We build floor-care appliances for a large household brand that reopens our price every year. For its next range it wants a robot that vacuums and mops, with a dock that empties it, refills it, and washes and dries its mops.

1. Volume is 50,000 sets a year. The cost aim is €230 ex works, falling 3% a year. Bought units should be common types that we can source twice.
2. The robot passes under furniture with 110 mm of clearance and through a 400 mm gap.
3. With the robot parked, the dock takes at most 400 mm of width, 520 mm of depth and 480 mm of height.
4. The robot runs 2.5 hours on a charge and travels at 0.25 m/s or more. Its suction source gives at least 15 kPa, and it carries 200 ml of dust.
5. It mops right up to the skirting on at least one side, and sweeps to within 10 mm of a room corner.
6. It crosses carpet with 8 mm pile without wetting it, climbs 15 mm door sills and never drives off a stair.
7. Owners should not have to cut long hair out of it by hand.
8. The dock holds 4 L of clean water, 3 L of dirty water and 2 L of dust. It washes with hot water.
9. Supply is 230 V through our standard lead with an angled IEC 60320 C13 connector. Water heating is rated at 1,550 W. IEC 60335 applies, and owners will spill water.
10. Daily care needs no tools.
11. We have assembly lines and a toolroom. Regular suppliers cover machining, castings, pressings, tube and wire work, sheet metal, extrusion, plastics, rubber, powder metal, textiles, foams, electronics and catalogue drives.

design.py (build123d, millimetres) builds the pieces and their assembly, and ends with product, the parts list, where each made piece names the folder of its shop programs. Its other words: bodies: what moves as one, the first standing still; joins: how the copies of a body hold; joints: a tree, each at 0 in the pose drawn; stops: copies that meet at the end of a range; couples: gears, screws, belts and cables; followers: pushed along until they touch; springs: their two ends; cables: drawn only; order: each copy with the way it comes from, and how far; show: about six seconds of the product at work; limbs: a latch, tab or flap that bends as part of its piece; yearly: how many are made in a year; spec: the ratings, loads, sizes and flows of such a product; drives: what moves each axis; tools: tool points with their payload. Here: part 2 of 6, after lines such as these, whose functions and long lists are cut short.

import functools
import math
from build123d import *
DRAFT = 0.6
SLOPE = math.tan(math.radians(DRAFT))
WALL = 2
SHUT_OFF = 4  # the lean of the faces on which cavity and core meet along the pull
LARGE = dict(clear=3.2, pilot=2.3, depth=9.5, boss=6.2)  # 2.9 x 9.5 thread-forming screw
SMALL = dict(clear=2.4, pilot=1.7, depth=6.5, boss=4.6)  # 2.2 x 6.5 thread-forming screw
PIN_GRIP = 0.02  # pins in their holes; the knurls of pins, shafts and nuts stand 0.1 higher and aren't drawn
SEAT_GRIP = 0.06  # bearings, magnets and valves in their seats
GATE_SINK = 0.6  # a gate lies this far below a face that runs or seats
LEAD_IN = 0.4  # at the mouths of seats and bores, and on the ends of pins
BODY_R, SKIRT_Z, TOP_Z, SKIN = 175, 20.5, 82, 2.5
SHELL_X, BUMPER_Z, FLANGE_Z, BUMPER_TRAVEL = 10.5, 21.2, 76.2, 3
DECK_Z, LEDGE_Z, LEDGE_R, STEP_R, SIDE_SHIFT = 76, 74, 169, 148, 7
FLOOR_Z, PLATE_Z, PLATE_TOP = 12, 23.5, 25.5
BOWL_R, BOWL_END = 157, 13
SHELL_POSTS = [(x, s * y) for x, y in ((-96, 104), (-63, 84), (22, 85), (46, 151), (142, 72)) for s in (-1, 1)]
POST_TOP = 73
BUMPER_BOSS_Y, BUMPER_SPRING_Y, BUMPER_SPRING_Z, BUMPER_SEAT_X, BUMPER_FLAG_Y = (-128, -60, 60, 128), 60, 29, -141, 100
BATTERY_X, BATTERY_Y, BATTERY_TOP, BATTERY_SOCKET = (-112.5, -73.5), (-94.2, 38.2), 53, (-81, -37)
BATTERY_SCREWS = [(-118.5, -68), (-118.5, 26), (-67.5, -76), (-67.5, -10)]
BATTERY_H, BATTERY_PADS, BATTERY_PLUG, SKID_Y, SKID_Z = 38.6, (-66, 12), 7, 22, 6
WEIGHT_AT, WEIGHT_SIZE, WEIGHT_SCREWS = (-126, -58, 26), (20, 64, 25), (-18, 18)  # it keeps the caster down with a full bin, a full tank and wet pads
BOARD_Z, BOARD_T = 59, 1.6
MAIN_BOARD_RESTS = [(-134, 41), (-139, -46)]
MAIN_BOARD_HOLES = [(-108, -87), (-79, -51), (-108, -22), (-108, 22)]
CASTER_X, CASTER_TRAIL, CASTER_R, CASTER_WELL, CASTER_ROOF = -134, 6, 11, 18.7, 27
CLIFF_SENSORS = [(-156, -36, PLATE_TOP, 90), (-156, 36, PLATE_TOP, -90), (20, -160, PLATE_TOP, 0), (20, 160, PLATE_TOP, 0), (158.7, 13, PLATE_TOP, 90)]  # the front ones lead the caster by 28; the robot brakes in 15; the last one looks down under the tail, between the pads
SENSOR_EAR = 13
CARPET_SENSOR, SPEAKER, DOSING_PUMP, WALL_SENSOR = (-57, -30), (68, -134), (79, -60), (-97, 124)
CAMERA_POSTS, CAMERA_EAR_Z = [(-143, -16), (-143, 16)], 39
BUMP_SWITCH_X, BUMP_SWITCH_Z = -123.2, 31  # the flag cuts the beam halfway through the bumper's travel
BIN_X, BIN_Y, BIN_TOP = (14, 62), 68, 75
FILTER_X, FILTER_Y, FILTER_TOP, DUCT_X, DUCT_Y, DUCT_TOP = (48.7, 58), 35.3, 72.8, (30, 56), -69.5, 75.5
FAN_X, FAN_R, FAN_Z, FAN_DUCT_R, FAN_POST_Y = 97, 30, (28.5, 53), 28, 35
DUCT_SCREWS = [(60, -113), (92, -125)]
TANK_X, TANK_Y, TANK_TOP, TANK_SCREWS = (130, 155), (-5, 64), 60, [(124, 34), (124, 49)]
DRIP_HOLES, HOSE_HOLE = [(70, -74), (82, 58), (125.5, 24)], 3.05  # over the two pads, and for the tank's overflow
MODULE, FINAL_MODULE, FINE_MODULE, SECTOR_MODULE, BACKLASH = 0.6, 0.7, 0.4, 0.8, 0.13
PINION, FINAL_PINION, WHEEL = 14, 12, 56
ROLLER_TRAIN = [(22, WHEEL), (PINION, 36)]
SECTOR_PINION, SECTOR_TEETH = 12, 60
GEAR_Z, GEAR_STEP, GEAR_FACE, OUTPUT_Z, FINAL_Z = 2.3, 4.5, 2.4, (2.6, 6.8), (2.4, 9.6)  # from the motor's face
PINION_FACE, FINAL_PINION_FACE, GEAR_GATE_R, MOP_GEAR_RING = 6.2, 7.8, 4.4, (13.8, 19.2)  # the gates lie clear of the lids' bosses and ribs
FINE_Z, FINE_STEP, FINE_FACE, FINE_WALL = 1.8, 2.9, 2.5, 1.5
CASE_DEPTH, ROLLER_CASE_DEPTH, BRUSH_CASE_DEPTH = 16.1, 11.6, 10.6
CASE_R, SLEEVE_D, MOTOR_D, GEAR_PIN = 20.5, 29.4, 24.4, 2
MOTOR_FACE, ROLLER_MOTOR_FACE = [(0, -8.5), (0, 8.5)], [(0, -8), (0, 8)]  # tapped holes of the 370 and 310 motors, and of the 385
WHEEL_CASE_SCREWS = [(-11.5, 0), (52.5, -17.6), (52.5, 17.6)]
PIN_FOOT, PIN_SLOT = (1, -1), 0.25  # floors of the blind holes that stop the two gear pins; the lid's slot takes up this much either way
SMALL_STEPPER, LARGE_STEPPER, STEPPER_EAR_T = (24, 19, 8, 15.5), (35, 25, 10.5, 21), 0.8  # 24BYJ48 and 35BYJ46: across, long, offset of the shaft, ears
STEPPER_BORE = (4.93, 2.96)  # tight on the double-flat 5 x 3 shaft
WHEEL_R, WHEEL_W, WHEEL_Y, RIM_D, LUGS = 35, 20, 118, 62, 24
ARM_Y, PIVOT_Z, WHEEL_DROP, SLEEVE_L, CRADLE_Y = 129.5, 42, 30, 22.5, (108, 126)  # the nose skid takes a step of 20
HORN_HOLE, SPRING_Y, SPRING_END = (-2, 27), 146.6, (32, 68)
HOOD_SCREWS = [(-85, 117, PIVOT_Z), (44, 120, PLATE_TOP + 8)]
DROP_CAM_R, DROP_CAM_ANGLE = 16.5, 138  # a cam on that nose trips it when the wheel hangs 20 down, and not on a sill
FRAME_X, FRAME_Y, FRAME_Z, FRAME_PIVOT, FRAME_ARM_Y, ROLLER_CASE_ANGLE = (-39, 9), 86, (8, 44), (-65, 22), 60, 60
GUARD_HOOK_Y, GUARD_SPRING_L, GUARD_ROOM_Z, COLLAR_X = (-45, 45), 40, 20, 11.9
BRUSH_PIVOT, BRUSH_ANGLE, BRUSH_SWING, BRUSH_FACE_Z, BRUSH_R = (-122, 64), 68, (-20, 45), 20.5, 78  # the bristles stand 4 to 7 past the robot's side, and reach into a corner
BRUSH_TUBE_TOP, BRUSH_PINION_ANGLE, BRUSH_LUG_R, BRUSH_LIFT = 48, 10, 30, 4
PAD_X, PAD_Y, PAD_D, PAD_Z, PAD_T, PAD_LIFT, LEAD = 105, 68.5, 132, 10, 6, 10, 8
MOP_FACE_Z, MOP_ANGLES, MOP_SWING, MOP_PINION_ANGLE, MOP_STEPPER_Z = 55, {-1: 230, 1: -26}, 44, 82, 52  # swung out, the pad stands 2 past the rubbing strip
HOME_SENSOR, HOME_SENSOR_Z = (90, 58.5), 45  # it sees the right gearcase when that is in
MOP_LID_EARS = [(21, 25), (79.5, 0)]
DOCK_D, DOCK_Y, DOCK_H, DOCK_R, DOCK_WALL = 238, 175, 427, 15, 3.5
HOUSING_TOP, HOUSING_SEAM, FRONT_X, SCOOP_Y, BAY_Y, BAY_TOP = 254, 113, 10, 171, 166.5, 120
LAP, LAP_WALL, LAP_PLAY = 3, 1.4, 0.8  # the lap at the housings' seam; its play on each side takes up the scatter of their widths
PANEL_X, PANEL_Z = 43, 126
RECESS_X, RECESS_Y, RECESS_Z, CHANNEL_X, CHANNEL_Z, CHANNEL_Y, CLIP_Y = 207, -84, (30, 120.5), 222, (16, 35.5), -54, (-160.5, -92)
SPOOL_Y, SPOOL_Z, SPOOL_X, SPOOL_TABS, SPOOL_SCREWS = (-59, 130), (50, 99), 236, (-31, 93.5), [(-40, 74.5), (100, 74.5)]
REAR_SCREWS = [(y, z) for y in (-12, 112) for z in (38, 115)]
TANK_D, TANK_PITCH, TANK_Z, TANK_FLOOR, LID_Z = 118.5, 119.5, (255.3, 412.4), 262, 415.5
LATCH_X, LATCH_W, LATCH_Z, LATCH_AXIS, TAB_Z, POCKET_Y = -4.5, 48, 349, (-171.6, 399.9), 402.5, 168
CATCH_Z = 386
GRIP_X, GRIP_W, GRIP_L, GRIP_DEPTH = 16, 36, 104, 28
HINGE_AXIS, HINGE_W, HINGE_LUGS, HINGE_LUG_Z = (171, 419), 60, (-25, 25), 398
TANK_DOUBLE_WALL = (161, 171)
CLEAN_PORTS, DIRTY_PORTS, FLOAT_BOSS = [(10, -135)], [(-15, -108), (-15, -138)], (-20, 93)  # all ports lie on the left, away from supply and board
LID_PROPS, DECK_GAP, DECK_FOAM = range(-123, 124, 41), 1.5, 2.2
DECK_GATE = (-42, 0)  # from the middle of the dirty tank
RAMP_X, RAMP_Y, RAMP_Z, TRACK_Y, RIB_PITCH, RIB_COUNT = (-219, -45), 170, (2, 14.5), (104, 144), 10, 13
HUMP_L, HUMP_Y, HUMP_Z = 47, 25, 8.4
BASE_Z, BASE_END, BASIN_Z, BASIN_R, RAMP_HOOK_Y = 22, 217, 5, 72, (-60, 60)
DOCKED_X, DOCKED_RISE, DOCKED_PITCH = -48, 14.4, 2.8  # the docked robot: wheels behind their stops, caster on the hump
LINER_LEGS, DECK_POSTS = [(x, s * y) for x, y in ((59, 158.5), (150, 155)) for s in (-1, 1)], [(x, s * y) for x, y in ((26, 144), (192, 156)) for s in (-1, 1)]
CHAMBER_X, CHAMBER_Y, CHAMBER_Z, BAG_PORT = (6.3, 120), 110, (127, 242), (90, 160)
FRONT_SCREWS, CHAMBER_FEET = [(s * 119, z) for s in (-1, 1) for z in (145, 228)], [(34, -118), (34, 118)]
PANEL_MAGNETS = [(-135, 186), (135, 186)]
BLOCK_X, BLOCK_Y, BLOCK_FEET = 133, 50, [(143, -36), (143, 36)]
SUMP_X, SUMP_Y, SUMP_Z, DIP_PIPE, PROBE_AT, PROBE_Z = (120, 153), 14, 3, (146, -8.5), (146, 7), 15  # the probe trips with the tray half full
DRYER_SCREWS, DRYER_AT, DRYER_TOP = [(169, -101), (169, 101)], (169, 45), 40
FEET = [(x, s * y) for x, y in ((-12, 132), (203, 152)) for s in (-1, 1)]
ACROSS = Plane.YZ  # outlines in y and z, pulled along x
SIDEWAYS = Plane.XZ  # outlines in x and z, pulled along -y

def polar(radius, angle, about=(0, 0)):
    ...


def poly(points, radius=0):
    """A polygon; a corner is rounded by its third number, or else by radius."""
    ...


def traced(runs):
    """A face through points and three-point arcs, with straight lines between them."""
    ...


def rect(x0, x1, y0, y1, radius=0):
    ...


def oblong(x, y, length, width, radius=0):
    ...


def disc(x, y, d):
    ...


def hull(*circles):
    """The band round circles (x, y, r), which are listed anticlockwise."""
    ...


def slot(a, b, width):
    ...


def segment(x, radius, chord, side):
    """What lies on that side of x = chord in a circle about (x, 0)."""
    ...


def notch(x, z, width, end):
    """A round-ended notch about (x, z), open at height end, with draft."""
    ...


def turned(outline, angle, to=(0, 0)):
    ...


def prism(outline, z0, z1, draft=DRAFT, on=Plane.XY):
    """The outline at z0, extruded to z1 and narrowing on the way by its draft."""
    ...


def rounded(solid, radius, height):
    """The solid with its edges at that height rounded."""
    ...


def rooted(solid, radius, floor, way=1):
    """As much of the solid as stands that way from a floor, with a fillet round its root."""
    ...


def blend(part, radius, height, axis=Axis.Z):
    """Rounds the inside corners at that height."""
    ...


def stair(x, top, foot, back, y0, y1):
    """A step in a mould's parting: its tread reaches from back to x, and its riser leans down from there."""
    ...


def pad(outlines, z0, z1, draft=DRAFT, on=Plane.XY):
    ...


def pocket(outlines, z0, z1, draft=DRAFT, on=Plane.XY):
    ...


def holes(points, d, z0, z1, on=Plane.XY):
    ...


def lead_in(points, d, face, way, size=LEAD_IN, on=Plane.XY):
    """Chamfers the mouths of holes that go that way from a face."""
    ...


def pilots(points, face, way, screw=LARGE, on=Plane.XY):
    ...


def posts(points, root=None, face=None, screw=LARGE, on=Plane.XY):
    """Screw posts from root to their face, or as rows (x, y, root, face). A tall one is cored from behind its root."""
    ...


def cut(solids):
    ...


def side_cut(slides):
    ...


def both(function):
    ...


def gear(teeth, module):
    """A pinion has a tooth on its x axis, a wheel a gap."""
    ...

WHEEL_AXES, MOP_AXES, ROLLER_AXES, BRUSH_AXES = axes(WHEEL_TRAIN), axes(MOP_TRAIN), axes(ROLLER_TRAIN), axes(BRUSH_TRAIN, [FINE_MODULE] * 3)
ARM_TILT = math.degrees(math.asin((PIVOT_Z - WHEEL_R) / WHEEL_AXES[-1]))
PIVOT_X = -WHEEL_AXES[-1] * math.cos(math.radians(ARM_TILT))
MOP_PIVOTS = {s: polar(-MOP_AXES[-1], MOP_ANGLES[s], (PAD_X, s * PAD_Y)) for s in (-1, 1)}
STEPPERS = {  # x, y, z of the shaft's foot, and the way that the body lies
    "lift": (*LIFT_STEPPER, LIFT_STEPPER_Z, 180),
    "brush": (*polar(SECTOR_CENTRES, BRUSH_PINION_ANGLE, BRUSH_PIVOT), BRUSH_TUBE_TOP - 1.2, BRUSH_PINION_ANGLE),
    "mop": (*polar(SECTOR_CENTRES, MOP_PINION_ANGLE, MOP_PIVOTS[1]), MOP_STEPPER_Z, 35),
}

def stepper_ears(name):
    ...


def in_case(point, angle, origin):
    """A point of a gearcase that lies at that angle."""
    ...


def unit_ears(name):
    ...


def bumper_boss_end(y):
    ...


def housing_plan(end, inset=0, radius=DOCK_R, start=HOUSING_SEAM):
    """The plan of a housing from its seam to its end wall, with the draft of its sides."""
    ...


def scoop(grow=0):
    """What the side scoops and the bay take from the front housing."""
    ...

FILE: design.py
def make_front_housing():
    waist = DOCK_Y - SCOOP_Y - 0.9
    with BuildPart() as room:
        pad(housing_plan(7, DOCK_WALL, 2, HOUSING_SEAM + 4), -1, HOUSING_TOP + 1, 0)
        cut(scoop(DOCK_WALL))
        pad(housing_plan(FRONT_X + DOCK_WALL, waist + DOCK_WALL, 1.5, 70), 10, HOUSING_TOP + 1, 0)
    with BuildPart() as housing:
        pad(housing_plan(4, 0, 5, HOUSING_SEAM - 0.3), 0, HOUSING_TOP, 0)
        cut(scoop())
        pad(housing_plan(FRONT_X, waist, 3, 70), 10, HOUSING_TOP, 0)
        pad(both(lambda s: oblong(s * (DOCK_Y - DOCK_WALL + LAP_WALL / 2), HOUSING_TOP / 2, LAP_WALL, HOUSING_TOP - 2)), HOUSING_SEAM - 0.3, HOUSING_SEAM - 0.3 + LAP, 3, ACROSS)  # lap
        cut(room.part)
        pocket(rect(-BAY_Y, BAY_Y, -20, BAY_TOP, 6), 0, FRONT_X + 4, -DRAFT, ACROSS)
        pocket(rect(-CHAMBER_Y - 0.4, CHAMBER_Y + 0.4, CHAMBER_Z[0] - 0.4, CHAMBER_Z[1] + 0.4, 10.4), FRONT_X, FRONT_X + DOCK_WALL, 0, ACROSS)
        holes(FRONT_SCREWS, LARGE["clear"], FRONT_X, FRONT_X + DOCK_WALL, ACROSS)
        pad([disc(*p, 13) for p in PANEL_MAGNETS], FRONT_X + DOCK_WALL, FRONT_X + 5.2, DRAFT, ACROSS)
        holes(PANEL_MAGNETS, 10.05, FRONT_X, FRONT_X + 3, ACROSS)
    return housing.part


def panel_hollow():
    """Its sides lean by 3 degrees, since the mould parts along their edges."""
    half = [(PANEL_X + 2, DOCK_Y - 1.6), (DOCK_WALL, DOCK_Y - 3.8, DOCK_R - SKIN)]
    return prism(poly(half + [(p[0], -p[1], *p[2:]) for p in half[::-1]]), PANEL_Z - 5, HOUSING_TOP + 5, 0)


def front_panel_steps():
    """Above and below the panel the core leans out from the edge of its face."""
    return [Pos(0.01, 0) * panel_hollow() & prism(rect(-200, 200, PANEL_Z + 0.45, HOUSING_TOP - 0.45), DOCK_WALL, PANEL_X + 2, -SHUT_OFF, ACROSS)]


def make_front_panel():
    with BuildPart() as panel:
        pad(poly([(PANEL_X, -DOCK_Y), (0, 0.5 - DOCK_Y, DOCK_R), (0, DOCK_Y - 0.5, DOCK_R), (PANEL_X, DOCK_Y)]), PANEL_Z, HOUSING_TOP, 0)
        add(prism(poly([(-1, PANEL_Z + 0.5), (PANEL_X - 0.1, PANEL_Z, 4), (PANEL_X - 0.1, HOUSING_TOP, 4), (-1, HOUSING_TOP - 0.5)]), -200, 200, 0, SIDEWAYS), mode=Mode.INTERSECT)
        cut(panel_hollow())
        pad([disc(*p, 9.4) for p in FRONT_SCREWS], DOCK_WALL, FRONT_X - 0.1, DRAFT, ACROSS)  # cups that hang on the screw heads
        holes(FRONT_SCREWS, 5.9, DOCK_WALL, FRONT_X, ACROSS)
        pad([disc(*p, 13.6) for p in PANEL_MAGNETS], DOCK_WALL, FRONT_X - 0.1, DRAFT, ACROSS)
        holes(PANEL_MAGNETS, 10.05, FRONT_X - 3, FRONT_X, ACROSS)
        holes(PANEL_MAGNETS, 8, DOCK_WALL, FRONT_X, ACROSS)
    return panel.part


def make_cord_spool():
    (y0, y1), (z0, z1) = SPOOL_Y, SPOOL_Z
    with BuildPart() as spool:
        pad(poly([(y0, z0, 5), (y1, z0, 1), (y1, z1, 1), (y0, z1, 5)]), SPOOL_X, SPOOL_X - 3, 0, ACROSS)
        pad(rect(y0 + 0.4, y1 - 12, z0 + 1.5, z1 - 1.5, 5), SPOOL_X - 3, RECESS_X, DRAFT, ACROSS)
        pad(rect(y1 - 2.4, y1, z0 + 1, z1 - 1), SPOOL_X - 3, SPOOL_X - 14, DRAFT, ACROSS)
        pad([slot((y, z0 - 7), (y, z1 + 8), 10) for y in SPOOL_TABS], SPOOL_X - 3, SPOOL_X - 0.8, 0, ACROSS)
        cut(ACROSS.location * rounded(prism(rect(y0 + 3.2, y1 - 14.8, z0 + 4.3, z1 - 4.3, 2.5), SPOOL_X - 3, RECESS_X, -DRAFT), 1, SPOOL_X - 3))
        pocket(rect(y0 + 4, 49, z0 + 6, z1 - 6, 4), SPOOL_X, SPOOL_X - 0.6, 0, ACROSS)  # field for the rating plate
        pad([disc(*p, LARGE["boss"]) for p in SPOOL_SCREWS], RECESS_X, SPOOL_X - 3, -DRAFT, ACROSS)
        holes(SPOOL_SCREWS, LARGE["pilot"], RECESS_X, SPOOL_X - 4, ACROSS)
    return spool.part


def tank_plan(inset=0):
    """The rim of a tank, round the pockets of latch and hinge."""
    x, y, p, r = TANK_D / 2 - inset, DOCK_Y - inset, POCKET_Y - inset, DOCK_R - inset
    l0, l1, h = LATCH_X - LATCH_W / 2 - 0.4 - inset, LATCH_X + LATCH_W / 2 + 0.4 + inset, HINGE_W / 2 + inset
    return poly([(-x, -y, r), (l0, -y), (l0, -p), (l1, -p), (l1, -y), (x, -y, r), (x, y, r), (h, y), (h, p), (-h, p), (-h, y), (-x, y, r)])


def latch_outline(grow, top):
    x0, x1 = LATCH_X - LATCH_W / 2 - grow, LATCH_X + LATCH_W / 2 + grow
    lean = (top - LATCH_Z) * SLOPE
    return poly([(x0 + 0.6, LATCH_Z - grow, 12 + grow), (x1 - 0.6, LATCH_Z - grow, 12 + grow), (x1 - 0.6 + lean, top), (x0 + 0.6 - lean, top)])


def tank_room():
    return prism(oblong(0, 0, TANK_D - 2 * DOCK_WALL, 2 * (DOCK_Y - DOCK_WALL), DOCK_R - DOCK_WALL), TANK_Z[1], TANK_FLOOR + DOCK_WALL)


def tank_slides():
    """For the latch's recess and the bores of the hinge."""
    catch = poly([(-POCKET_Y + 1, CATCH_Z), (-POCKET_Y - 3.1, CATCH_Z), (-POCKET_Y - 3.9, CATCH_Z + 0.7), (-POCKET_Y - 3.9, CATCH_Z + 2.5), (-POCKET_Y + 1, CATCH_Z + 2.6)])
    recess = prism(latch_outline(0.35, TANK_Z[1] + 1), POCKET_Y, 210, -DRAFT, SIDEWAYS) - (prism(catch, LATCH_X - 11, LATCH_X + 11, 0, ACROSS) & prism(oblong(LATCH_X, CATCH_Z, 20, 12), POCKET_Y - 1, 175, 2, SIDEWAYS))
    return [("-Y", [recess]), *((f"{'-+'[s > 0]}X", [prism(disc(*HINGE_AXIS, 2.2), s * 20, s * 90, 0, ACROSS)]) for s in (-1, 1))]


def tank_features(ports, standpipes, slides):
    bottom, top = TANK_Z
    floor, (y, z), low = TANK_FLOOR + DOCK_WALL, HINGE_AXIS, HINGE_LUG_Z
    pad(oblong(0, 0, TANK_D, 2 * DOCK_Y, DOCK_R), top, bottom)
    behind_latch = lambda grow, y0, y1: rect(LATCH_X - LATCH_W / 2 - grow, LATCH_X + LATCH_W / 2 + grow, -y1, -y0, 1.6)
    channel = lambda grow: rect(-HINGE_W / 2 - grow, HINGE_W / 2 + grow, POCKET_Y - grow, DOCK_Y + 5, 1 + grow)
    recess = lambda grow: prism(latch_outline(grow, top), 150, 180, 0, SIDEWAYS)
    ledge = prism(behind_latch(3.4, TANK_DOUBLE_WALL[0] - 3.5, DOCK_Y), LATCH_Z + 7, TANK_FLOOR, -DRAFT) - recess(0)
    room, bulges = rounded(tank_room(), DOCK_WALL / 2, floor), [prism(behind_latch(2.2, POCKET_Y - SKIN, DOCK_Y), top, TANK_FLOOR, -DRAFT), ledge, prism(channel(SKIN), top, TANK_FLOOR, -DRAFT)]
    for bulge in bulges:  # with a fillet where each leaves the end wall
        beside = (tank_room() - bulge).solid()
        room &= beside.fillet(SKIN / 2, [edge for edge in beside.edges() if abs(edge.tangent_at(0.5).Z) > 0.9 and abs(edge.center().Y) > 170 and abs(edge.center().X) < 40 and edge.length > 50])
    cut(room)
    cut((tank_room() - bulges) & prism(oblong(0, 0, 200, 400), top - 3, top, 0))  # the fillets end below the gasket
    cut(prism(behind_latch(1.8, *TANK_DOUBLE_WALL), bottom, LATCH_Z + 4.5) - recess(2.6))  # under the latch the wall is double, so that the core draws
    pocket(channel(0), top, bottom, -DRAFT)  # the hinge stands in a channel
    pocket(oblong(0, 0, TANK_D - 9.6, 2 * DOCK_Y - 9.6, DOCK_R - 4.8), bottom, TANK_FLOOR)
    lug = traced([[(POCKET_Y - 0.7, top)], [(POCKET_Y - 0.7, low)], [(y, low)], [(y + 3.5, top)], [(y + 3.3, z), (y, z + 3.3), (y - 3.3, z)]])
    add([prism(lug, x - 3, x + 3, 0, ACROSS) & prism(oblong(x, y, 3.8, 20), top, end) for x in HINGE_LUGS for end in (low, z + 4)])
    pad([disc(*p, 14) for p in ports], TANK_FLOOR, bottom + 1, DRAFT)  # spigots with their lead-in
    pad([disc(*p, 14 - 2 * SLOPE * (TANK_FLOOR - bottom - 1)) for p in ports], bottom + 1, bottom + 0.1, 30)
    if standpipes:
        pad([disc(*p, 15.6) for p in ports], floor, top - 14)
        pocket([disc(*p, 10.8) for p in ports], bottom, top)
    else:
        holes(ports, 10, bottom, floor)
        pocket(oblong(38, DOCK_Y - 2, 3, 8), top, top - 2.6)  # lets air in under the gasket
    posts([FLOAT_BOSS], floor, floor + 9)
    if slides:
        side_cut(tank_slides())


def make_clean_tank(slides=True):
    with BuildPart() as tank:
        tank_features(CLEAN_PORTS, False, slides)
    return tank.part


def make_dirty_tank(slides=True):
    with BuildPart() as tank:
        tank_features(DIRTY_PORTS, True, slides)
        pocket(disc(*DECK_GATE, 14), TANK_FLOOR, TANK_FLOOR + 0.8, 45)  # clears the vestige of the deck's gate
    return tank.part


LATCH_KNUCKLES = (LATCH_X - 16, LATCH_X + 16)


def tank_lid_slides():
    return [(f"{'-+'[s > 0]}X", [prism(disc(*HINGE_AXIS, 2 - PIN_GRIP), s * 28, s * 90, 0, ACROSS), prism(disc(*LATCH_AXIS, 2.2), LATCH_X + s * 12, s * 90, 0, ACROSS)]) for s in (-1, 1)]


def tank_lid_steps(past=0):
    """The core fills the notch for the hinge, and leans on all its sides."""
    under = DOCK_H - DOCK_WALL
    return [prism(rect(0.6 - HINGE_W / 2, HINGE_W / 2 - 0.6, POCKET_Y - 1, DOCK_Y - (under - LID_Z) * SLOPE + past), under, LID_Z - 1, -SHUT_OFF)]


def make_tank_lid(slides=True):
    under = DOCK_H - DOCK_WALL
    with BuildPart() as lid:
        pad(oblong(0, 0, TANK_D, 2 * DOCK_Y, DOCK_R), LID_Z, DOCK_H)
        chamfer(lid.faces().sort_by(Axis.Z)[-1].edges(), 0.5)
        cut(rounded(prism(tank_plan(3.4), LID_Z, under), DOCK_WALL / 2, under))
        pocket(oblong(LATCH_X, -170, LATCH_W + 1.6, 4.6), LID_Z, under)
        cut(prism(oblong(0, 173, HINGE_W + 2, 11), LID_Z, under) & tank_lid_steps(2)[0])
        reach = TANK_D / 2 - DOCK_WALL - 0.25  # cross ribs prop the tank's long walls against the vacuum; one keeps the inlet's spray from the air pipe
        prop = poly([(s * x, z) for s in (-1, 1) for x, z in [(reach + 1.5, under), (reach + 1.4, LID_Z + 0.1), (reach, LID_Z + 0.1), (reach - 0.15, TANK_Z[1] - 6), (reach - 5, under - 25)][::-s]])
        add([prism(prop, -y - 2, -y + 2, 0, SIDEWAYS) & prism(oblong(0, y, 2 * TANK_D, 2.2), under, under - 26) for y in LID_PROPS])
        add(rooted(prism(oblong(GRIP_X, 0, GRIP_W + 6, GRIP_L + 6, 8), under, DOCK_H - GRIP_DEPTH - 3), DOCK_WALL / 2, under, -1))
        pocket(oblong(GRIP_X, 0, GRIP_W, GRIP_L, 5), DOCK_H, DOCK_H - GRIP_DEPTH)
        pad([oblong(GRIP_X + s * (GRIP_W / 2 + 0.2), y, 2.2, 2) for s in (-1, 1) for y in range(-42, 43, 6)], DOCK_H - GRIP_DEPTH - 1, DOCK_H - 9)  # finger ribs
        pad(rect(LATCH_X - LATCH_W / 2, LATCH_X + LATCH_W / 2, -DOCK_Y, SKIN - DOCK_Y), LID_Z, TAB_Z)
        y, z = LATCH_AXIS
        knuckle = traced([[(y + 2.8, LID_Z + 1)], [(y - 2.5, LID_Z + 1)], [(y - 2.3, z), (y, z - 2.3), (y + 2.3, z)]])
        for x in LATCH_KNUCKLES:
            add(prism(knuckle, x - 3, x + 3, 0, ACROSS) & prism(oblong(x, y, 3.8, 12), LID_Z, z - 3))
            pad(oblong(x, y + 1.2, 3.8, 6.6), LID_Z, under, -DRAFT)
        pad(both(lambda s: oblong(s * 44, 0, 2.2, 320)), under, under - 26)  # keep the lid straight on its gasket
        if slides:
            side_cut(tank_lid_slides())
    return lid.part


def make_lid_gasket():
    with BuildPart() as gasket:
        pad(tank_plan(1) - tank_plan(6), LID_Z, LID_Z - 4.2, 0)
        pocket([oblong(0, y, TANK_D - 2 * DOCK_WALL - 0.4, 3.4, 1) for y in LID_PROPS], LID_Z, LID_Z - 4.2, 0)  # for the lid's cross ribs
    return gasket.part


def latch_face(z):
    return -DOCK_Y + (TANK_Z[1] - z) * SLOPE


def latch_slides():
    return [(f"{'-+'[s > 0]}X", [prism(disc(*LATCH_AXIS, 2 - PIN_GRIP), LATCH_X + s * 9, s * 70, 0, ACROSS)]) for s in (-1, 1)]


def make_latch(slides=True):
    y, z = LATCH_AXIS
    with BuildPart() as latch:
        pad(latch_outline(0, z - 1.5), 170, 176, 0, SIDEWAYS)
        add(prism(poly([(latch_face(340), 340), (latch_face(340) + SKIN, 340), (latch_face(410) + SKIN, 410), (latch_face(410), 410)]), -40, 40, 0, ACROSS), mode=Mode.INTERSECT)
        barrel = traced([[(y - 2.1, z - 2.3)], [(y, z - 2.2), (y + 2.1, z), (y, z + 2.2)], [(y, z + 2.2), (y - 1.45, z + 1.45), (y - 2.1, z)]])
        pad(barrel, LATCH_X - LATCH_W / 2 + 0.3, LATCH_X + LATCH_W / 2 - 0.3, 0, ACROSS)
        pocket([rect(x - 2.2, x + 2.2, z - 2.7, z + 4) for x in LATCH_KNUCKLES], 176, 165, 0, SIDEWAYS)
        hook = poly([(-173, 383.4), (-POCKET_Y - 0.3, 383.55), (-POCKET_Y - 0.3, CATCH_Z - 1.2), (-POCKET_Y - 2, CATCH_Z - 0.05), (-173, CATCH_Z - 0.02)])
        add(prism(hook, LATCH_X - 10, LATCH_X + 10, 0, ACROSS) & prism(oblong(LATCH_X, 385, 18, 8), 173.5, POCKET_Y, 2, SIDEWAYS))  # hook with its ramp
        if slides:
            side_cut(latch_slides())
    return latch.part


def ramp_z(x):
    return RAMP_Z[0] + (RAMP_Z[1] - RAMP_Z[0]) * (x - RAMP_X[0]) / (RAMP_X[1] - RAMP_X[0])


def make_ramp():
    x0, x1 = RAMP_X
    wedge = lambda drop: prism(poly([(x0 - 1, -9), (x1 + 1, -9), (x1 + 1, ramp_z(x1 + 1) - drop), (x0 - 1, ramp_z(x0 - 1) - drop)]), -200, 200, 0, SIDEWAYS)
    with BuildPart() as ramp:
        pad(poly([(x0, -RAMP_Y, 17), (x1, -RAMP_Y), (x1, RAMP_Y), (x0, RAMP_Y, 17)]), 0, 20)
        add(wedge(0), mode=Mode.INTERSECT)
        cells = [rect(x0 + 30 if abs(y) > 40 else x0 + HUMP_L, x1 - 3.3, y - 20, y + 20) for y in (-147 + 42 * k for k in range(8))]  # ribbed underside
        cells += both(lambda s: band(s, x0 + 30, x0 + HUMP_L + 2, HUMP_Y + 1, 40))
        cut([prism(cell, 0, 20) & wedge(DOCK_WALL) for cell in cells])
        hump = lambda i: poly([(x0 + 1, -2), (x0 + HUMP_L, -2), (x0 + HUMP_L, ramp_z(x0 + HUMP_L) - 0.1 - i), (x0 + 22, HUMP_Z - i, 30 - i), (x0 + 1, ramp_z(x0) - 0.1 - i)])
        add(prism(hump(0), -30, 30, 0, SIDEWAYS) & prism(rect(x0, x1, -HUMP_Y, HUMP_Y), 0, 12, 15))  # hump between the tracks
        cut(prism(hump(2.4), -30, 30, 0, SIDEWAYS) & prism(rect(x0 + 6, x0 + HUMP_L - 2, 3 - HUMP_Y, HUMP_Y - 3), -0.5, 12, 15))
        ribs = [[(x - 1, ramp_z(x) - 1), (x + 1.2, ramp_z(x) - 1), (x + 1, ramp_z(x) + 1.5), (x - 0.6, ramp_z(x) + 1.5)] for x in (x0 + 18 + RIB_PITCH * k for k in range(RIB_COUNT))]
        ribs.append([(x0 + 0.4, 1), (x0 + 6, 1), (x0 + 5.5, 3.9), (x0 + 1.5, 3.6)])
        ribs.append([(-73, ramp_z(-73) - 1), (-55.6, ramp_z(-55) - 1), (-56.2, ramp_z(-56) + 1.5), (-65, ramp_z(-65) + 2), (-70, ramp_z(-70) + 2), (-72.5, ramp_z(-73) + 0.1)])  # the docked wheel rests against this stop
        for s in (-1, 1):
            pad([poly(rib) for rib in ribs], s * TRACK_Y[0], s * TRACK_Y[1], 0, SIDEWAYS)
        pocket([oblong(x, s * (TRACK_Y[0] + 4 + 6.4 * k), 1.4, 1.4) for s in (-1, 1) for x in (-62.5, -59) for k in range(6)], 20, ramp_z(-60) + 0.1, 0)
        pocket([oblong(x1 - 2, y, 8, 31) for y in RAMP_HOOK_Y], 0, 2, 0)
    return ramp.part


def basin_outline(grow=0):
    return slot((DOCKED_X + PAD_X, -PAD_Y), (DOCKED_X + PAD_X, PAD_Y), 2 * (BASIN_R + grow))


def sump(grow=0):
    return rect(SUMP_X[0] - grow, SUMP_X[1] + grow, -SUMP_Y - grow, SUMP_Y + grow, 5 + grow)


def base_slides():
    return [("+X", [prism(disc(*p, LARGE["pilot"]), RECESS_X - DOCK_WALL - 8, 250, 0, ACROSS) for p in REAR_SCREWS if p[1] < BAY_TOP / 2])]


def make_dock_base(slides=True):
    x0, under = RAMP_X[1], BASE_Z - DOCK_WALL
    plan = lambda i: poly([(x0 + i, i - RAMP_Y), (3.5 - i, i - RAMP_Y), (3.5 - i, i - 166), (BASE_END - i, i - 166, 6 - i), (BASE_END - i, 166 - i, 6 - i), (3.5 - i, 166 - i), (3.5 - i, RAMP_Y - i), (x0 + i, RAMP_Y - i)])
    sill = lambda i: prism(poly([(x0 - 1, -1), (230, -1), (230, BASE_Z - i), (x0 + 11 + i / 3, BASE_Z - i), (x0 - 1, RAMP_Z[1] - 0.7 - 1.2 * i)]), -200, 200, 0, SIDEWAYS)
    wheel_seats = lambda i: both(lambda s: rect(x0 - 5, x0 + 20 + i, *sorted((s * (WHEEL_Y - 28 - i), s * (WHEEL_Y + 12 + i)))))
    with BuildPart() as base:
        add(prism(plan(0), 0, 30) & sill(0))
        cut(prism(plan(DOCK_WALL), 0, 30) & sill(DOCK_WALL))
        fillet([edge for edge in base.edges() if edge.bounding_box().min.Z > 1 and edge.is_interior], DOCK_WALL / 2)
        add([prism(seat, under + 1, RAMP_Z[1] - DOCK_WALL) & prism(plan(1), 0, 30) & sill(1) for seat in wheel_seats(DOCK_WALL)])
        pocket(wheel_seats(0), BASE_Z + 1, RAMP_Z[1] + 0.1)
        # Basin, ribs and bosses
        add(rooted(rounded(prism(basin_outline(DOCK_WALL), under, BASIN_Z - DOCK_WALL), 1.5 * DOCK_WALL, BASIN_Z - DOCK_WALL), DOCK_WALL / 2, under, -1))
        add(rooted(prism(sump(3), under, SUMP_Z - SKIN), DOCK_WALL / 2, under, -1))
        cut(rounded(prism(basin_outline(), BASE_Z, BASIN_Z), DOCK_WALL / 2, BASIN_Z))
        pocket(sump(), BASE_Z, SUMP_Z)
        pad(both(lambda s: band(s, BLOCK_X - 2.3, BLOCK_X - 0.1, 30, BLOCK_Y - 3)), BASE_Z, BASE_Z + 3)  # the contact block stands against these
        pad([*(rect(x - 1, x + 1, -165, 165) for x in (-23, 159, 177, 196)), rect(159, 215, -61, -59), rect(159, 215, 59, 61)], under, 2)
        pad([disc(*p, 14) for p in FEET], under, 3)
        pocket([disc(*p, 9) for p in FEET], BASE_Z, 5.4)
        for y in RAMP_HOOK_Y:
            pad(rect(x0 - 7, x0 + 1, y - 15, y + 15), 0, 2, 0)
            pad(rect(x0 - 7, x0 - 3.8, y - 15, y + 15), 2, 7)
        spots = BLOCK_FEET + DRYER_SCREWS + [p for name in ("feed", "air", "valve") for p in unit_ears(name)]
        pad([disc(*p, LARGE["boss"]) for p in spots], under, BASE_Z - 10.5)
        pilots(spots, BASE_Z, -1)
        holes(LINER_LEGS, LARGE["clear"], under, BASE_Z)
        for y, z in REAR_SCREWS[::2]:
            pad(oblong(RECESS_X - DOCK_WALL - 5, y, 10, 5.6), BASE_Z, z + 4)
        if slides:
            side_cut(base_slides())
    return base.part

# ================================================================ Robot: chassis
def brush_sweep(angles, grow):
    """The room that the brush arm takes between two angles."""
    return hull((*BRUSH_PIVOT, 16 + grow), *((*polar(BRUSH_AXES[3], angle, BRUSH_PIVOT), 15.2 + grow) for angle in angles))


def brush_bay(grow):
    return hull((*BRUSH_PIVOT, 17 + grow), (-95, 94, 17 + grow), (-98, 128, 14 + grow), (-152, 112, 14 + grow))


def sleeve_notch(y, end):
    """The bearing of a wheel arm's sleeve at y, with 0.2 of play."""
    return notch(PIVOT_X, PIVOT_Z, SLEEVE_D + 0.2 - 2 * SLOPE * (ARM_Y - y - 3), end)


def arm_stop_x():
    """Where the underside of a dropped wheel arm meets the chassis plate."""
    lean = math.radians(ARM_TILT + WHEEL_DROP) + math.asin((CASE_R - 15) / WHEEL_AXES[1])
    return PIVOT_X - (15 - (PIVOT_Z - PLATE_TOP) * math.cos(lean)) / math.sin(lean)


def band(side, x0, x1, y0, y1, radius=0):
    return rect(x0, x1, *sorted((side * y0, side * y1)), radius)


def sensor_screw(x, y, angle):
    return polar(SENSOR_EAR, angle, (x, y))


def weight_screws():
    return [(WEIGHT_AT[0], WEIGHT_AT[1] + y) for y in WEIGHT_SCREWS]


def left_mop_ears():
    return [in_case(p, MOP_ANGLES[-1], MOP_PIVOTS[-1]) for p in MOP_LID_EARS]


FRAME_SCREWS = both(lambda s: (FRAME_PIVOT[0] + 3.7, s * (FRAME_ARM_Y + 5.8)))  # their heads keep the pivot pins in their notches
FAN_SCREWS = both(lambda s: (FAN_X, s * FAN_POST_Y))
UNIT_SCREWS = [*both(lambda s: (DOSING_PUMP[0], DOSING_PUMP[1] + s * 14)), *both(lambda s: (SPEAKER[0] + s * 17, SPEAKER[1])), sensor_screw(*WALL_SENSOR, 0), *both(lambda s: (BUMP_SWITCH_X + 6, s * BUMPER_FLAG_Y))]


WHEEL_OPENING = [(-48, 106.3), (37, 106.3), (37, 130), (24, 130), (24, 150.6), (-48, 150.6)]
CRADLE_END, CRADLE_FOOT = PIVOT_X + 17.4, 28  # above this height the cradles overhang the wheels' openings in full


def bowl_cone(inset, radius=0):
    cone = prism(disc(SIDE_SHIFT, 0, 2 * (BOWL_R - inset)), FLOOR_Z + inset, PLATE_TOP, -21)
    return rounded(cone, radius, FLOOR_Z + inset) if radius else cone


def bowl(inset, radius=0):
    return bowl_cone(inset, radius) & prism(rect(-200, BOWL_END + 2.5 - inset, -200, 200), PLATE_TOP, FLOOR_Z)


def chassis_steps():
    """In the openings the parting follows the bowl, and leans where it climbs the bowl's end wall and the cradles."""
    floor, low, wall = FLOOR_Z + WALL, FLOOR_Z - 1, BOWL_END + 2.5 - WALL
    (front, y0), (back, _), y1 = *WHEEL_OPENING[:2], WHEEL_OPENING[-1][1]
    steps = [stair(wall - (PLATE_TOP - top) * SLOPE, top, low, wall + 4, y - half, y + half) for y in GUARD_HOOK_Y for top, half in ((GUARD_ROOM_Z, GUARD_SPRING_L / 2 + 3.9), (PLATE_TOP, 6.85))]
    for s in (-1, 1):
        steps += [prism(band(s, arm_stop_x() - 1, wall - 0.5, y0 - 0.1, y1 + 0.1), low, PLATE_TOP, 0) - bowl(WALL, WALL / 2), stair(wall, PLATE_TOP, low, back, s * (y0 + 0.15), s * (y1 - 0.15))]
        toe = CRADLE_END + 0.14 + (CRADLE_FOOT - floor) * math.tan(math.radians(SHUT_OFF))
        steps += [prism(poly([(front, s * (y + 0.01)), (toe, s * (y - 1.1)), (toe, s * (y + 4.1)), (front, s * (y + 2.99))]), floor, CRADLE_FOOT, SHUT_OFF) for y in CRADLE_Y]
    for x, y, _, _ in CLIFF_SENSORS[2:4]:
        plug = prism(rect(0, wall + WALL - 0.2, y - 6, y + 6), low, PLATE_Z, -SHUT_OFF) & bowl_cone(0)
        steps.append(prism(oblong(x, y, 16, 9), low, PLATE_Z, 0) - plug)
    return steps


def make_chassis():
    floor, cove = FLOOR_Z + WALL, WALL / 2
    battery = lambda grow: rect(BATTERY_X[0] - grow, BATTERY_X[1] + grow, BATTERY_Y[0] - grow, BATTERY_Y[1] + grow, 1.8 + grow)
    lift_zone = (BRUSH_ANGLE + BRUSH_SWING[0], BRUSH_ANGLE)
    left, right = MOP_PIVOTS[-1], MOP_PIVOTS[1]
    with BuildPart() as chassis:
        # Plate, with the bowl under its front half
        pad([segment(4, BODY_R - 3.6, BOWL_END, -1), segment(0, BODY_R - SKIN - 0.3, BOWL_END - 1, 1)], PLATE_Z, PLATE_TOP, 0)
        add(bowl(0))
        blend(chassis, cove, PLATE_Z)
        cut(bowl(WALL, cove))
        # Humps over the brush arm, the battery and the caster
        bay, caster = prism(brush_bay(WALL), FLOOR_Z, PLATE_TOP), prism(disc(CASTER_X, 0, 2 * (CASTER_WELL + WALL)), FLOOR_Z + 1, CASTER_ROOF + WALL)
        add([hump & bowl(0.5) for hump in (bay, rooted(bay, cove, floor), rooted(caster, cove, floor))])
        add([caster, prism(brush_sweep(lift_zone, WALL), PLATE_TOP - 1, PLATE_TOP + 1.5, 0), rooted(rounded(prism(battery(WALL), floor, BATTERY_TOP + WALL), cove + WALL, BATTERY_TOP + WALL), cove, floor),
             prism(disc(CASTER_X, 0, 9), CASTER_ROOF + WALL, CASTER_ROOF + 11)])
        # Walls beside the roller and round the bin, the tubes in which the arms turn, and the brush's ramp
        ring = lambda gap: rect(-gap, BIN_X[1] + gap, -BIN_Y - gap, BIN_Y + gap, 6 + gap)
        well = rooted(prism(ring(2.6) - ring(0.1), PLATE_TOP, 52), cove, PLATE_TOP) - [prism(gap, PLATE_TOP, 53, -DRAFT) for gap in (rect(-9, BIN_X[0] + 2, -80, 80), rect(DUCT_X[0] - 3.2, DUCT_X[1] + 3.2, -80, -60))]
        sides = both(lambda s: prism(band(s, -50, BOWL_END + 4, 102.4, 104.8), FLOOR_Z + 1, 33))
        rise = BRUSH_LIFT / (BRUSH_LUG_R * math.radians(-BRUSH_SWING[0]))
        ramp = prism(poly([(-18, 20), (0, 20), (0, BRUSH_TUBE_TOP - 0.2), (-18, BRUSH_TUBE_TOP - 0.2 + 18 * rise)]), -200, 200, 0, ACROSS) & prism(rect(BRUSH_LUG_R - 3, BRUSH_LUG_R - 0.6, -15, -1.6), 56, PLATE_TOP, -DRAFT)
        add([rooted(side, cove, floor) & bowl(0.5) for side in sides])
        add([*sides, *well.solids(),
             *(rooted(prism(disc(*p, SLEEVE_D + 4), top, root, -DRAFT), cove, root) for p, top, root in ((left, MOP_FACE_Z, PLATE_TOP), (right, MOP_FACE_Z, PLATE_TOP), (BRUSH_PIVOT, BRUSH_TUBE_TOP, PLATE_TOP + 1.5))),
             Pos(*BRUSH_PIVOT) * Rot(0, 0, BRUSH_ANGLE) * ramp])
        # Cradles for the wheel arms and the roller frame, seats for springs and fan: (outline, top, root)
        ribs = [(turned(rect(FAN_R + 0.5, FAN_R + 2, -4, 4), a, (FAN_X, 0)), FAN_Z[0] + 8, PLATE_TOP) for a in (35, 135, 225, 315)] + [(disc(*p, LARGE["boss"]), floor + 7.5, floor - 0.5) for p in BATTERY_SCREWS]
        for s in (-1, 1):
            ribs += [(band(s, PIVOT_X - 18, CRADLE_END, y + 0.3, y + 2.7), PIVOT_Z, FLOOR_Z + 1) for y in CRADLE_Y]
            ribs += [(band(s, PIVOT_X - 4, PIVOT_X + 4, ARM_Y + CASE_DEPTH + WALL + 0.8, ARM_Y + CASE_DEPTH + 5), PIVOT_Z + 4, PLATE_TOP),
                     (band(s, SPRING_END[0] + 0.1, SPRING_END[0] + 2.7, SPRING_Y - 7, SPRING_Y + 7), SPRING_END[1] + 5, PLATE_TOP),
                     (band(s, SPRING_END[0] + 2, SPRING_END[0] + 8, SPRING_Y - 7, SPRING_Y - 5.7), SPRING_END[1], PLATE_TOP),
                     (band(s, SPRING_END[0] + 2, SHELL_POSTS[7][0] - 2.4, SPRING_Y + 3.6, SPRING_Y + 5.2), SPRING_END[1] + 2, PLATE_TOP),  # leads the spring's pull into a shell post
                     (band(s, FRAME_PIVOT[0] - 4.5, FRAME_PIVOT[0] + 4, FRAME_ARM_Y + 2.5, FRAME_ARM_Y + 6), FRAME_PIVOT[1] + 1.7, floor),
                     (band(s, BUMPER_SEAT_X + 0.05, BUMPER_SEAT_X + WALL, BUMPER_SPRING_Y - 5.5, BUMPER_SPRING_Y + 5.5), BUMPER_SPRING_Z + 4, PLATE_Z)]
            ribs += [(band(s, BUMPER_SEAT_X - 8, BUMPER_SEAT_X + 1, BUMPER_SPRING_Y + k * 4.2 - 0.7, BUMPER_SPRING_Y + k * 4.2 + 0.7), BUMPER_SPRING_Z + 3, PLATE_Z) for k in (-1, 1)]
        add([prism(outline, top, root, -DRAFT) for outline, top, root in ribs])
        # Screw posts: (x, y, root, top)
        ground = lambda x, y: PLATE_TOP if x > BOWL_END or (x < -83 and y > 80) else floor
        on_ground = lambda points, top: [(x, y, ground(x, y), top) for x, y in points]
        posts(on_ground(SHELL_POSTS, POST_TOP) + [row for x, y, z in HOOD_SCREWS for row in on_ground([(x, -y), (x, y)], z)] + on_ground(DUCT_SCREWS, HOOD_SCREWS[1][2]) + [(*p, floor - 0.5, FRAME_PIVOT[1] + 1.7) for p in FRAME_SCREWS]
              + [row for name in STEPPERS for row in on_ground(stepper_ears(name), STEPPERS[name][2] - STEPPER_EAR_T)] + on_ground(left_mop_ears(), MOP_FACE_Z + CASE_DEPTH)
              + on_ground(FAN_SCREWS, FAN_Z[1] + 2.5) + on_ground(TANK_SCREWS, TANK_TOP))
        pad([disc(*p, 3.6) for p in MAIN_BOARD_RESTS], BOARD_Z, FLOOR_Z + 1, -DRAFT)  # the board rests on these when plugs are pushed in
        posts([(*p, BATTERY_TOP + WALL, BOARD_Z) for p in MAIN_BOARD_HOLES] + [(*p, CASTER_ROOF + 1, CAMERA_EAR_Z) for p in CAMERA_POSTS] + on_ground(UNIT_SCREWS, BUMP_SWITCH_Z)
              + [(*sensor_screw(x, y, angle), z, z + 6) for x, y, z, angle in CLIFF_SENSORS + [(*CARPET_SENSOR, floor, 90)]] + on_ground([sensor_screw(*HOME_SENSOR, -90)], HOME_SENSOR_Z), screw=SMALL)
        add([prism(disc(*p, 10.4), WEIGHT_AT[2], floor - 0.5, -DRAFT) & (bowl(0.5) + prism(disc(*p, 12), PLATE_TOP - 1, 30, 0)) for p in weight_screws()])
        pocket([disc(*p, 6.8) for p in weight_screws()], WEIGHT_AT[2] - WALL, FLOOR_Z - 0.1, -DRAFT)
        holes(weight_screws(), LARGE["clear"], WEIGHT_AT[2] - WALL, WEIGHT_AT[2])
        # Bays from below, bores and notches
        cut([*(rounded(prism(outline, FLOOR_Z - 0.1, roof), cove, roof) for outline, roof in ((battery(0), BATTERY_TOP), (disc(CASTER_X, 0, 2 * CASTER_WELL), CASTER_ROOF), (brush_bay(0), PLATE_Z))),
             *(prism(disc(*p, SLEEVE_D + 0.2), MOP_FACE_Z, PLATE_Z - 1) for p in (left, right)), *(prism(disc(*p, LARGE["pilot"]), FLOOR_Z, FLOOR_Z + 8, 0) for p in BATTERY_SCREWS),
             *(prism(sleeve_notch(y, PIVOT_Z + 1), s * (y - 1), s * (y + 4), 0, SIDEWAYS) for s in (-1, 1) for y in CRADLE_Y),
             *both(lambda s: prism(notch(*FRAME_PIVOT, 3.2, 26), s * (FRAME_ARM_Y + 2), s * (FRAME_ARM_Y + 10), 0, SIDEWAYS)),
             *both(lambda s: prism(band(s, SPRING_END[0] - 2, SPRING_END[0] + 5, SPRING_Y - 0.7, SPRING_Y + 0.7), SPRING_END[1] + 0.5, 80, -DRAFT))])
        cut([prism(brush_sweep(lift_zone, 0), PLATE_Z - 0.1, PLATE_TOP - 0.5, 0), prism(disc(CASTER_X, 0, 4.15), CASTER_ROOF, 45, -DRAFT), prism(oblong(*BATTERY_SOCKET, 11, 11, 2), BATTERY_TOP, BATTERY_TOP + WALL, 0),
             *(prism(turned(rect(12, 20, -3, 3), a, p), MOP_FACE_Z + 1, PLATE_TOP + 3) for p, a in ((left, 135), (right, 200)))])  # for the leads of the motors
        # Openings; the cradles slope out over those of the wheels
        slope = poly([(WHEEL_OPENING[0][0] + 3 * SLOPE, floor), (CRADLE_END + (PIVOT_Z - CRADLE_FOOT) * SLOPE, CRADLE_FOOT), (CRADLE_END, PIVOT_Z), (PIVOT_X, floor)])
        corbels = [prism(slope, -s * (y - 0.5), -s * (y + 3.1), 0, SIDEWAYS) for s in (-1, 1) for y in CRADLE_Y]
        swing = [(*polar(MOP_AXES[-1], MOP_ANGLES[1] + part * MOP_SWING, right), 11.6) for part in (0, 0.5, 1)]
        through = [rect(164, 180, -50, 50, 2), disc(PAD_X, -PAD_Y, 21.6), hull(*swing), disc(*CARPET_SENSOR, 14.6), *(disc(*p, HOSE_HOLE + 0.05) for p in DRIP_HOLES), *(turned(oblong(0, 0, 14.8, 7.8, 1), angle, (x, y)) for x, y, _, angle in CLIFF_SENSORS),
                   *(oblong(SPEAKER[0] + 4 * k, SPEAKER[1], 1.8, 14) for k in range(-2, 3))]
        cut([*(prism(outline, PLATE_TOP + 0.2, FLOOR_Z - 1) for outline in through), prism(disc(*BRUSH_PIVOT, SLEEVE_D + 0.3), BRUSH_FACE_Z, BRUSH_TUBE_TOP + 1),
             prism(rect(-47, BOWL_END, -102, 101.8, 2), FLOOR_Z - 1, 28), *both(lambda s: prism(poly([(x, s * y) for x, y in WHEEL_OPENING]), FLOOR_Z - 1, CRADLE_FOOT) - corbels),
             *(prism(outline, FLOOR_Z - 1, top) for y in GUARD_HOOK_Y for outline, top in ((rect(10, 17, y - 7, y + 7), 28), (oblong(13.5, y, 8, GUARD_SPRING_L + 8), GUARD_ROOM_Z))),
             *(prism(rect(-180, bumper_boss_end(y) + BUMPER_TRAVEL + 0.6, y - 3.3, y + 3.3), PLATE_Z, PLATE_TOP, 0) for y in BUMPER_BOSS_Y)])
        pocket(both(lambda s: band(s, arm_stop_x(), -45, 129.3, 148.1)), PLATE_TOP, FLOOR_Z - 1, -DRAFT)
    return chassis.part


def make_battery_cover():
    """Its front is the skid that lifts the nose until the caster takes a step."""
    back = CASTER_X - CASTER_WELL - 0.6
    skid = poly([(-171.5, BUMPER_Z - 1.6), (back - 4, SKID_Z), (back - 0.2, SKID_Z), (back, FLOOR_Z - WALL), (back, FLOOR_Z), (back - 2, FLOOR_Z), (back - 2.1, SKID_Z + WALL), (back - 3.3, SKID_Z + WALL), (-169.9, BUMPER_Z - 0.4), (-171.4, BUMPER_Z - 0.4)])
    with BuildPart() as cover:
        pad(poly([(back - 1, 1 - SKID_Y, 0), (-123, -32), (-123, -74), (-110, -97), (-63, -97), (-63, 42), (-104, 42), (back - 1, SKID_Y - 1, 0)], 4) - disc(CASTER_X, 0, 2 * CASTER_WELL + 0.8), FLOOR_Z, FLOOR_Z - WALL, 0)
        add(prism(skid, -30, 30, 0, SIDEWAYS) & prism(rect(-180, -140, -SKID_Y, SKID_Y), SKID_Z - 1, BUMPER_Z))
        pad([rect(BATTERY_X[0] + 1, BATTERY_X[1] - 1, y - 0.7, y + 0.7) for y in (-85, -48, -8, 29)], FLOOR_Z, FLOOR_Z + 1.4, 0)
        holes(BATTERY_SCREWS, LARGE["clear"], FLOOR_Z - WALL, FLOOR_Z)
    return cover.part


def make_battery_pad():
    """Takes up the pack's tolerance, and keeps it in its socket."""
    with BuildPart() as part:
        pad(oblong(0, 0, 34, 16, 2), 0, 4, 0)
    return part.part


def make_counterweight():
    with BuildPart() as weight:
        pad(oblong(0, 0, *WEIGHT_SIZE[:2]), 0, WEIGHT_SIZE[2], 0)
        holes([(0, y) for y in WEIGHT_SCREWS], 3, 0, 6)  # M3
        holes([(0, y) for y in WEIGHT_SCREWS], 2.5, 6, 8)
    return weight.part


# ================================================================ Gearboxes (z from the motor's face, x toward the output)
def lightened(radius, z0, z1):
    """A ring recess in each side of a wheel leaves it a web."""
    for face, way in ((z0, 1), (z1, -1)):
        pocket(disc(0, 0, 2 * radius - 6.4) - disc(0, 0, 13.6), face, (z0 + z1 - way * WALL) / 2)


def compound_features(teeth, module, face):
    pad(gear(teeth, module), 0, face, 0)
    pad(gear(WHEEL, MODULE), face, face + GEAR_FACE, 0)
    holes([(0, 0)], GEAR_PIN + 0.2, 0, face + GEAR_FACE)
    lead_in([(0, 0)], GEAR_PIN + 0.2, 0, 1, 0.3)


def make_compound_gear():
    with BuildPart() as part:
        compound_features(PINION, MODULE, PINION_FACE)
    return part.part


def make_final_compound_gear():
    with BuildPart() as part:
        compound_features(FINAL_PINION, FINAL_MODULE, FINAL_PINION_FACE)
    return part.part


def make_fine_gear():
    with BuildPart() as part:
        pad(gear(WHEEL, FINE_MODULE), 0, FINE_FACE, 0)
        pad(gear(PINION, FINE_MODULE), FINE_FACE, FINE_FACE + FINE_STEP + 0.2, 0)
        pocket(disc(0, 0, 18) - disc(0, 0, 6), 0, GATE_SINK, 10)
        holes([(0, 0)], GEAR_PIN + 0.12, 0, 6)
        lead_in([(0, 0)], GEAR_PIN + 0.12, 0, 1, 0.3)
    return part.part


PINIONS = {"motor": (PINION, MODULE, 4.5, 1.96), "roller": (ROLLER_TRAIN[0][0], MODULE, 4.2, 2.285), "brush": (PINION, FINE_MODULE, 2.6, 1.96)}  # teeth, module, face, bore for shafts of 2 and 2.3


def pinion_features(name):
    teeth, module, face, bore = PINIONS[name]
    pad(gear(teeth, module), 0, face, 0)
    holes([(0, 0)], bore, 0, face)
    if name != "roller":
        lead_in([(0, 0)], bore, 0, 1, 0.3)  # it is pressed on until the shaft's end meets the ram


def make_motor_pinion():
    with BuildPart() as part:
        pinion_features("motor")
    return part.part


def make_roller_pinion():
    with BuildPart() as part:
        pinion_features("roller")
    return part.part


def make_brush_pinion():
    with BuildPart() as part:
        pinion_features("brush")
    return part.part


def flatted(d, across):
    return disc(0, 0, d) & oblong(0, 0, 2 * d, across)


def make_swing_pinion():
    with BuildPart() as part:
        pad(gear(SECTOR_PINION, SECTOR_MODULE), 1.7, 9.2, 0)
        pocket(flatted(*STEPPER_BORE), 1.7, 9.2, 0)
    return part.part


def make_mop_pinion():
    """It reaches up past the gearcase to the sector, and runs on a peg of the deck."""
    low, top = MOP_FACE_Z + CASE_DEPTH - 0.3 - MOP_STEPPER_Z, DECK_Z - GATE_SINK - MOP_STEPPER_Z
    with BuildPart() as part:
        pad(turned(gear(SECTOR_PINION, SECTOR_MODULE), MOP_PINION_ANGLE - STEPPERS["mop"][3]), low, top, 0)
        pad(disc(0, 0, 8), low, 1.7)
        pocket(flatted(*STEPPER_BORE), 1.7, 8.2, 0)
        pocket(disc(0, 0, 4.2), top, 8.2)
    return part.part


def case_outline(circles):
    """Round circles on the x axis, of which the first and last are the ends."""
    return hull(*[(x, 0, r) for x, r in circles + circles[-2:0:-1]])


def case_features(circles, depth, screws, pins, feet, wall=WALL, motor_screw=3.2, boss=6.6, face=MOTOR_FACE):
    """pins: place and seat of each gear; feet: where its pin stops, at 0 on the anvil of the press."""
    pad(case_outline(circles), depth, 0)
    cut(rounded(prism(case_outline([(x, r - wall) for x, r in circles]), depth, wall), wall / 2, wall))
    pad([disc(*p, 4.4) for p in screws], depth, wall, -DRAFT)
    holes(screws, SMALL["pilot"], depth, depth - 7)
    for (x, top), foot in zip(pins, feet):
        pad(disc(x, 0, 2 * wall + 1.4), wall, top - 0.15, 0 if top < 5 else DRAFT)
        if foot < 0:
            pad(disc(x, 0, 2 * wall + 1.4), 0, foot - 1.2, 0)
        holes([(x, 0)], GEAR_PIN - PIN_GRIP, foot, depth)
        lead_in([(x, 0)], GEAR_PIN - PIN_GRIP, top - 0.15, -1, 0.3)
    holes(face, motor_screw, 0, wall)
    holes([(0, 0)], boss, 0, wall)


def sleeve_features(length):
    pad(disc(0, 0, SLEEVE_D), 0, -length)
    pocket(disc(0, 0, MOTOR_D + 0.3), 0, -length, -DRAFT)


def lid_features(circles, depth, screws, pins, wall=WALL):
    pad(case_outline(circles), depth, depth + wall, 0)
    for x, low in pins:
        if low < depth - 0.5:
            pad(disc(x, 0, 2 * wall + 1.4), depth, low + 0.15)
    for x, low in pins:  # the pins find the lid and locate it: the last in a round hole, the one before it in a slot
        hole = lambda d: disc(x, 0, d) if x == pins[-1][0] else slot((x - PIN_SLOT, 0), (x + PIN_SLOT, 0), d)
        mouth = low + 0.15 if low < depth - 0.5 else depth
        pocket(hole(GEAR_PIN + 0.05), 0, depth + wall, 0)
        pocket(hole(GEAR_PIN + 0.05 + 2 * LEAD_IN), mouth, mouth + LEAD_IN + 0.05, 45)
    holes(screws, SMALL["clear"], depth, depth + wall)


WHEEL_CASE = [(0, 15), (WHEEL_AXES[1], CASE_R), (WHEEL_AXES[3], CASE_R)]
MOP_CASE = [(0, 15), (MOP_AXES[1], CASE_R), (MOP_AXES[2], CASE_R), (53, 18.2), (MOP_AXES[3], 16)]
ROLLER_CASE = [(0, 15.6), (ROLLER_AXES[1], CASE_R), (ROLLER_AXES[2], 15.4)]
BRUSH_CASE = [(0, 15), (BRUSH_AXES[2], 14.6), (BRUSH_AXES[3], 14)]
GEAR_SEATS = [(WHEEL_AXES[1], GEAR_Z + GEAR_STEP), (WHEEL_AXES[2], GEAR_Z)]
GEAR_TOPS = [(x, z + face + GEAR_FACE) for (x, z), face in zip(GEAR_SEATS, (PINION_FACE, FINAL_PINION_FACE))]


def bearing_boss(x, outside, shaft, root):
    add(rooted(prism(disc(x, 0, outside + 4.4), 0, -5), root, 0, -1))
    holes([(x, 0)], outside - SEAT_GRIP, 0, -5)
    holes([(x, 0)], shaft + 5, 0, WALL)
    lead_in([(x, 0)], outside - SEAT_GRIP, -5, 1)


def make_wheel_arm():
    cam = poly([(13.6, -5.2), (DROP_CAM_R, -1.2, 2), (DROP_CAM_R, 1.2, 2), (13.6, 5.2)])
    with BuildPart() as arm:
        case_features(WHEEL_CASE, CASE_DEPTH, WHEEL_CASE_SCREWS, GEAR_SEATS, PIN_FOOT)
        pad(both(lambda s: turned(cam, s * DROP_CAM_ANGLE)), CASE_DEPTH, 0)  # two cams, so that the arm fits either side
        sleeve_features(SLEEVE_L)
        bearing_boss(WHEEL_AXES[3], 19, 10, WALL / 2)
    return arm.part


def arm_lid_features(side):
    x, y = HORN_HOLE[0], -side * HORN_HOLE[1]
    pad(hull((0, 0, 8), (x, y, 4.4)), CASE_DEPTH, CASE_DEPTH + WALL, 0)
    lid_features(WHEEL_CASE, CASE_DEPTH, WHEEL_CASE_SCREWS, GEAR_TOPS)
    pad(disc(WHEEL_AXES[3], 0, 5.4), CASE_DEPTH, 11.3)
    holes([(WHEEL_AXES[3], 0)], GEAR_PIN + 0.2, 0, 20)
    lead_in([(WHEEL_AXES[3], 0)], GEAR_PIN + 0.2, 11.3, 1)
    holes([(x, y)], 2.4, 0, 20)


def make_left_arm_lid():
    with BuildPart() as lid:
        arm_lid_features(-1)
    return lid.part


def make_right_arm_lid():
    with BuildPart() as lid:
        arm_lid_features(1)
    return lid.part
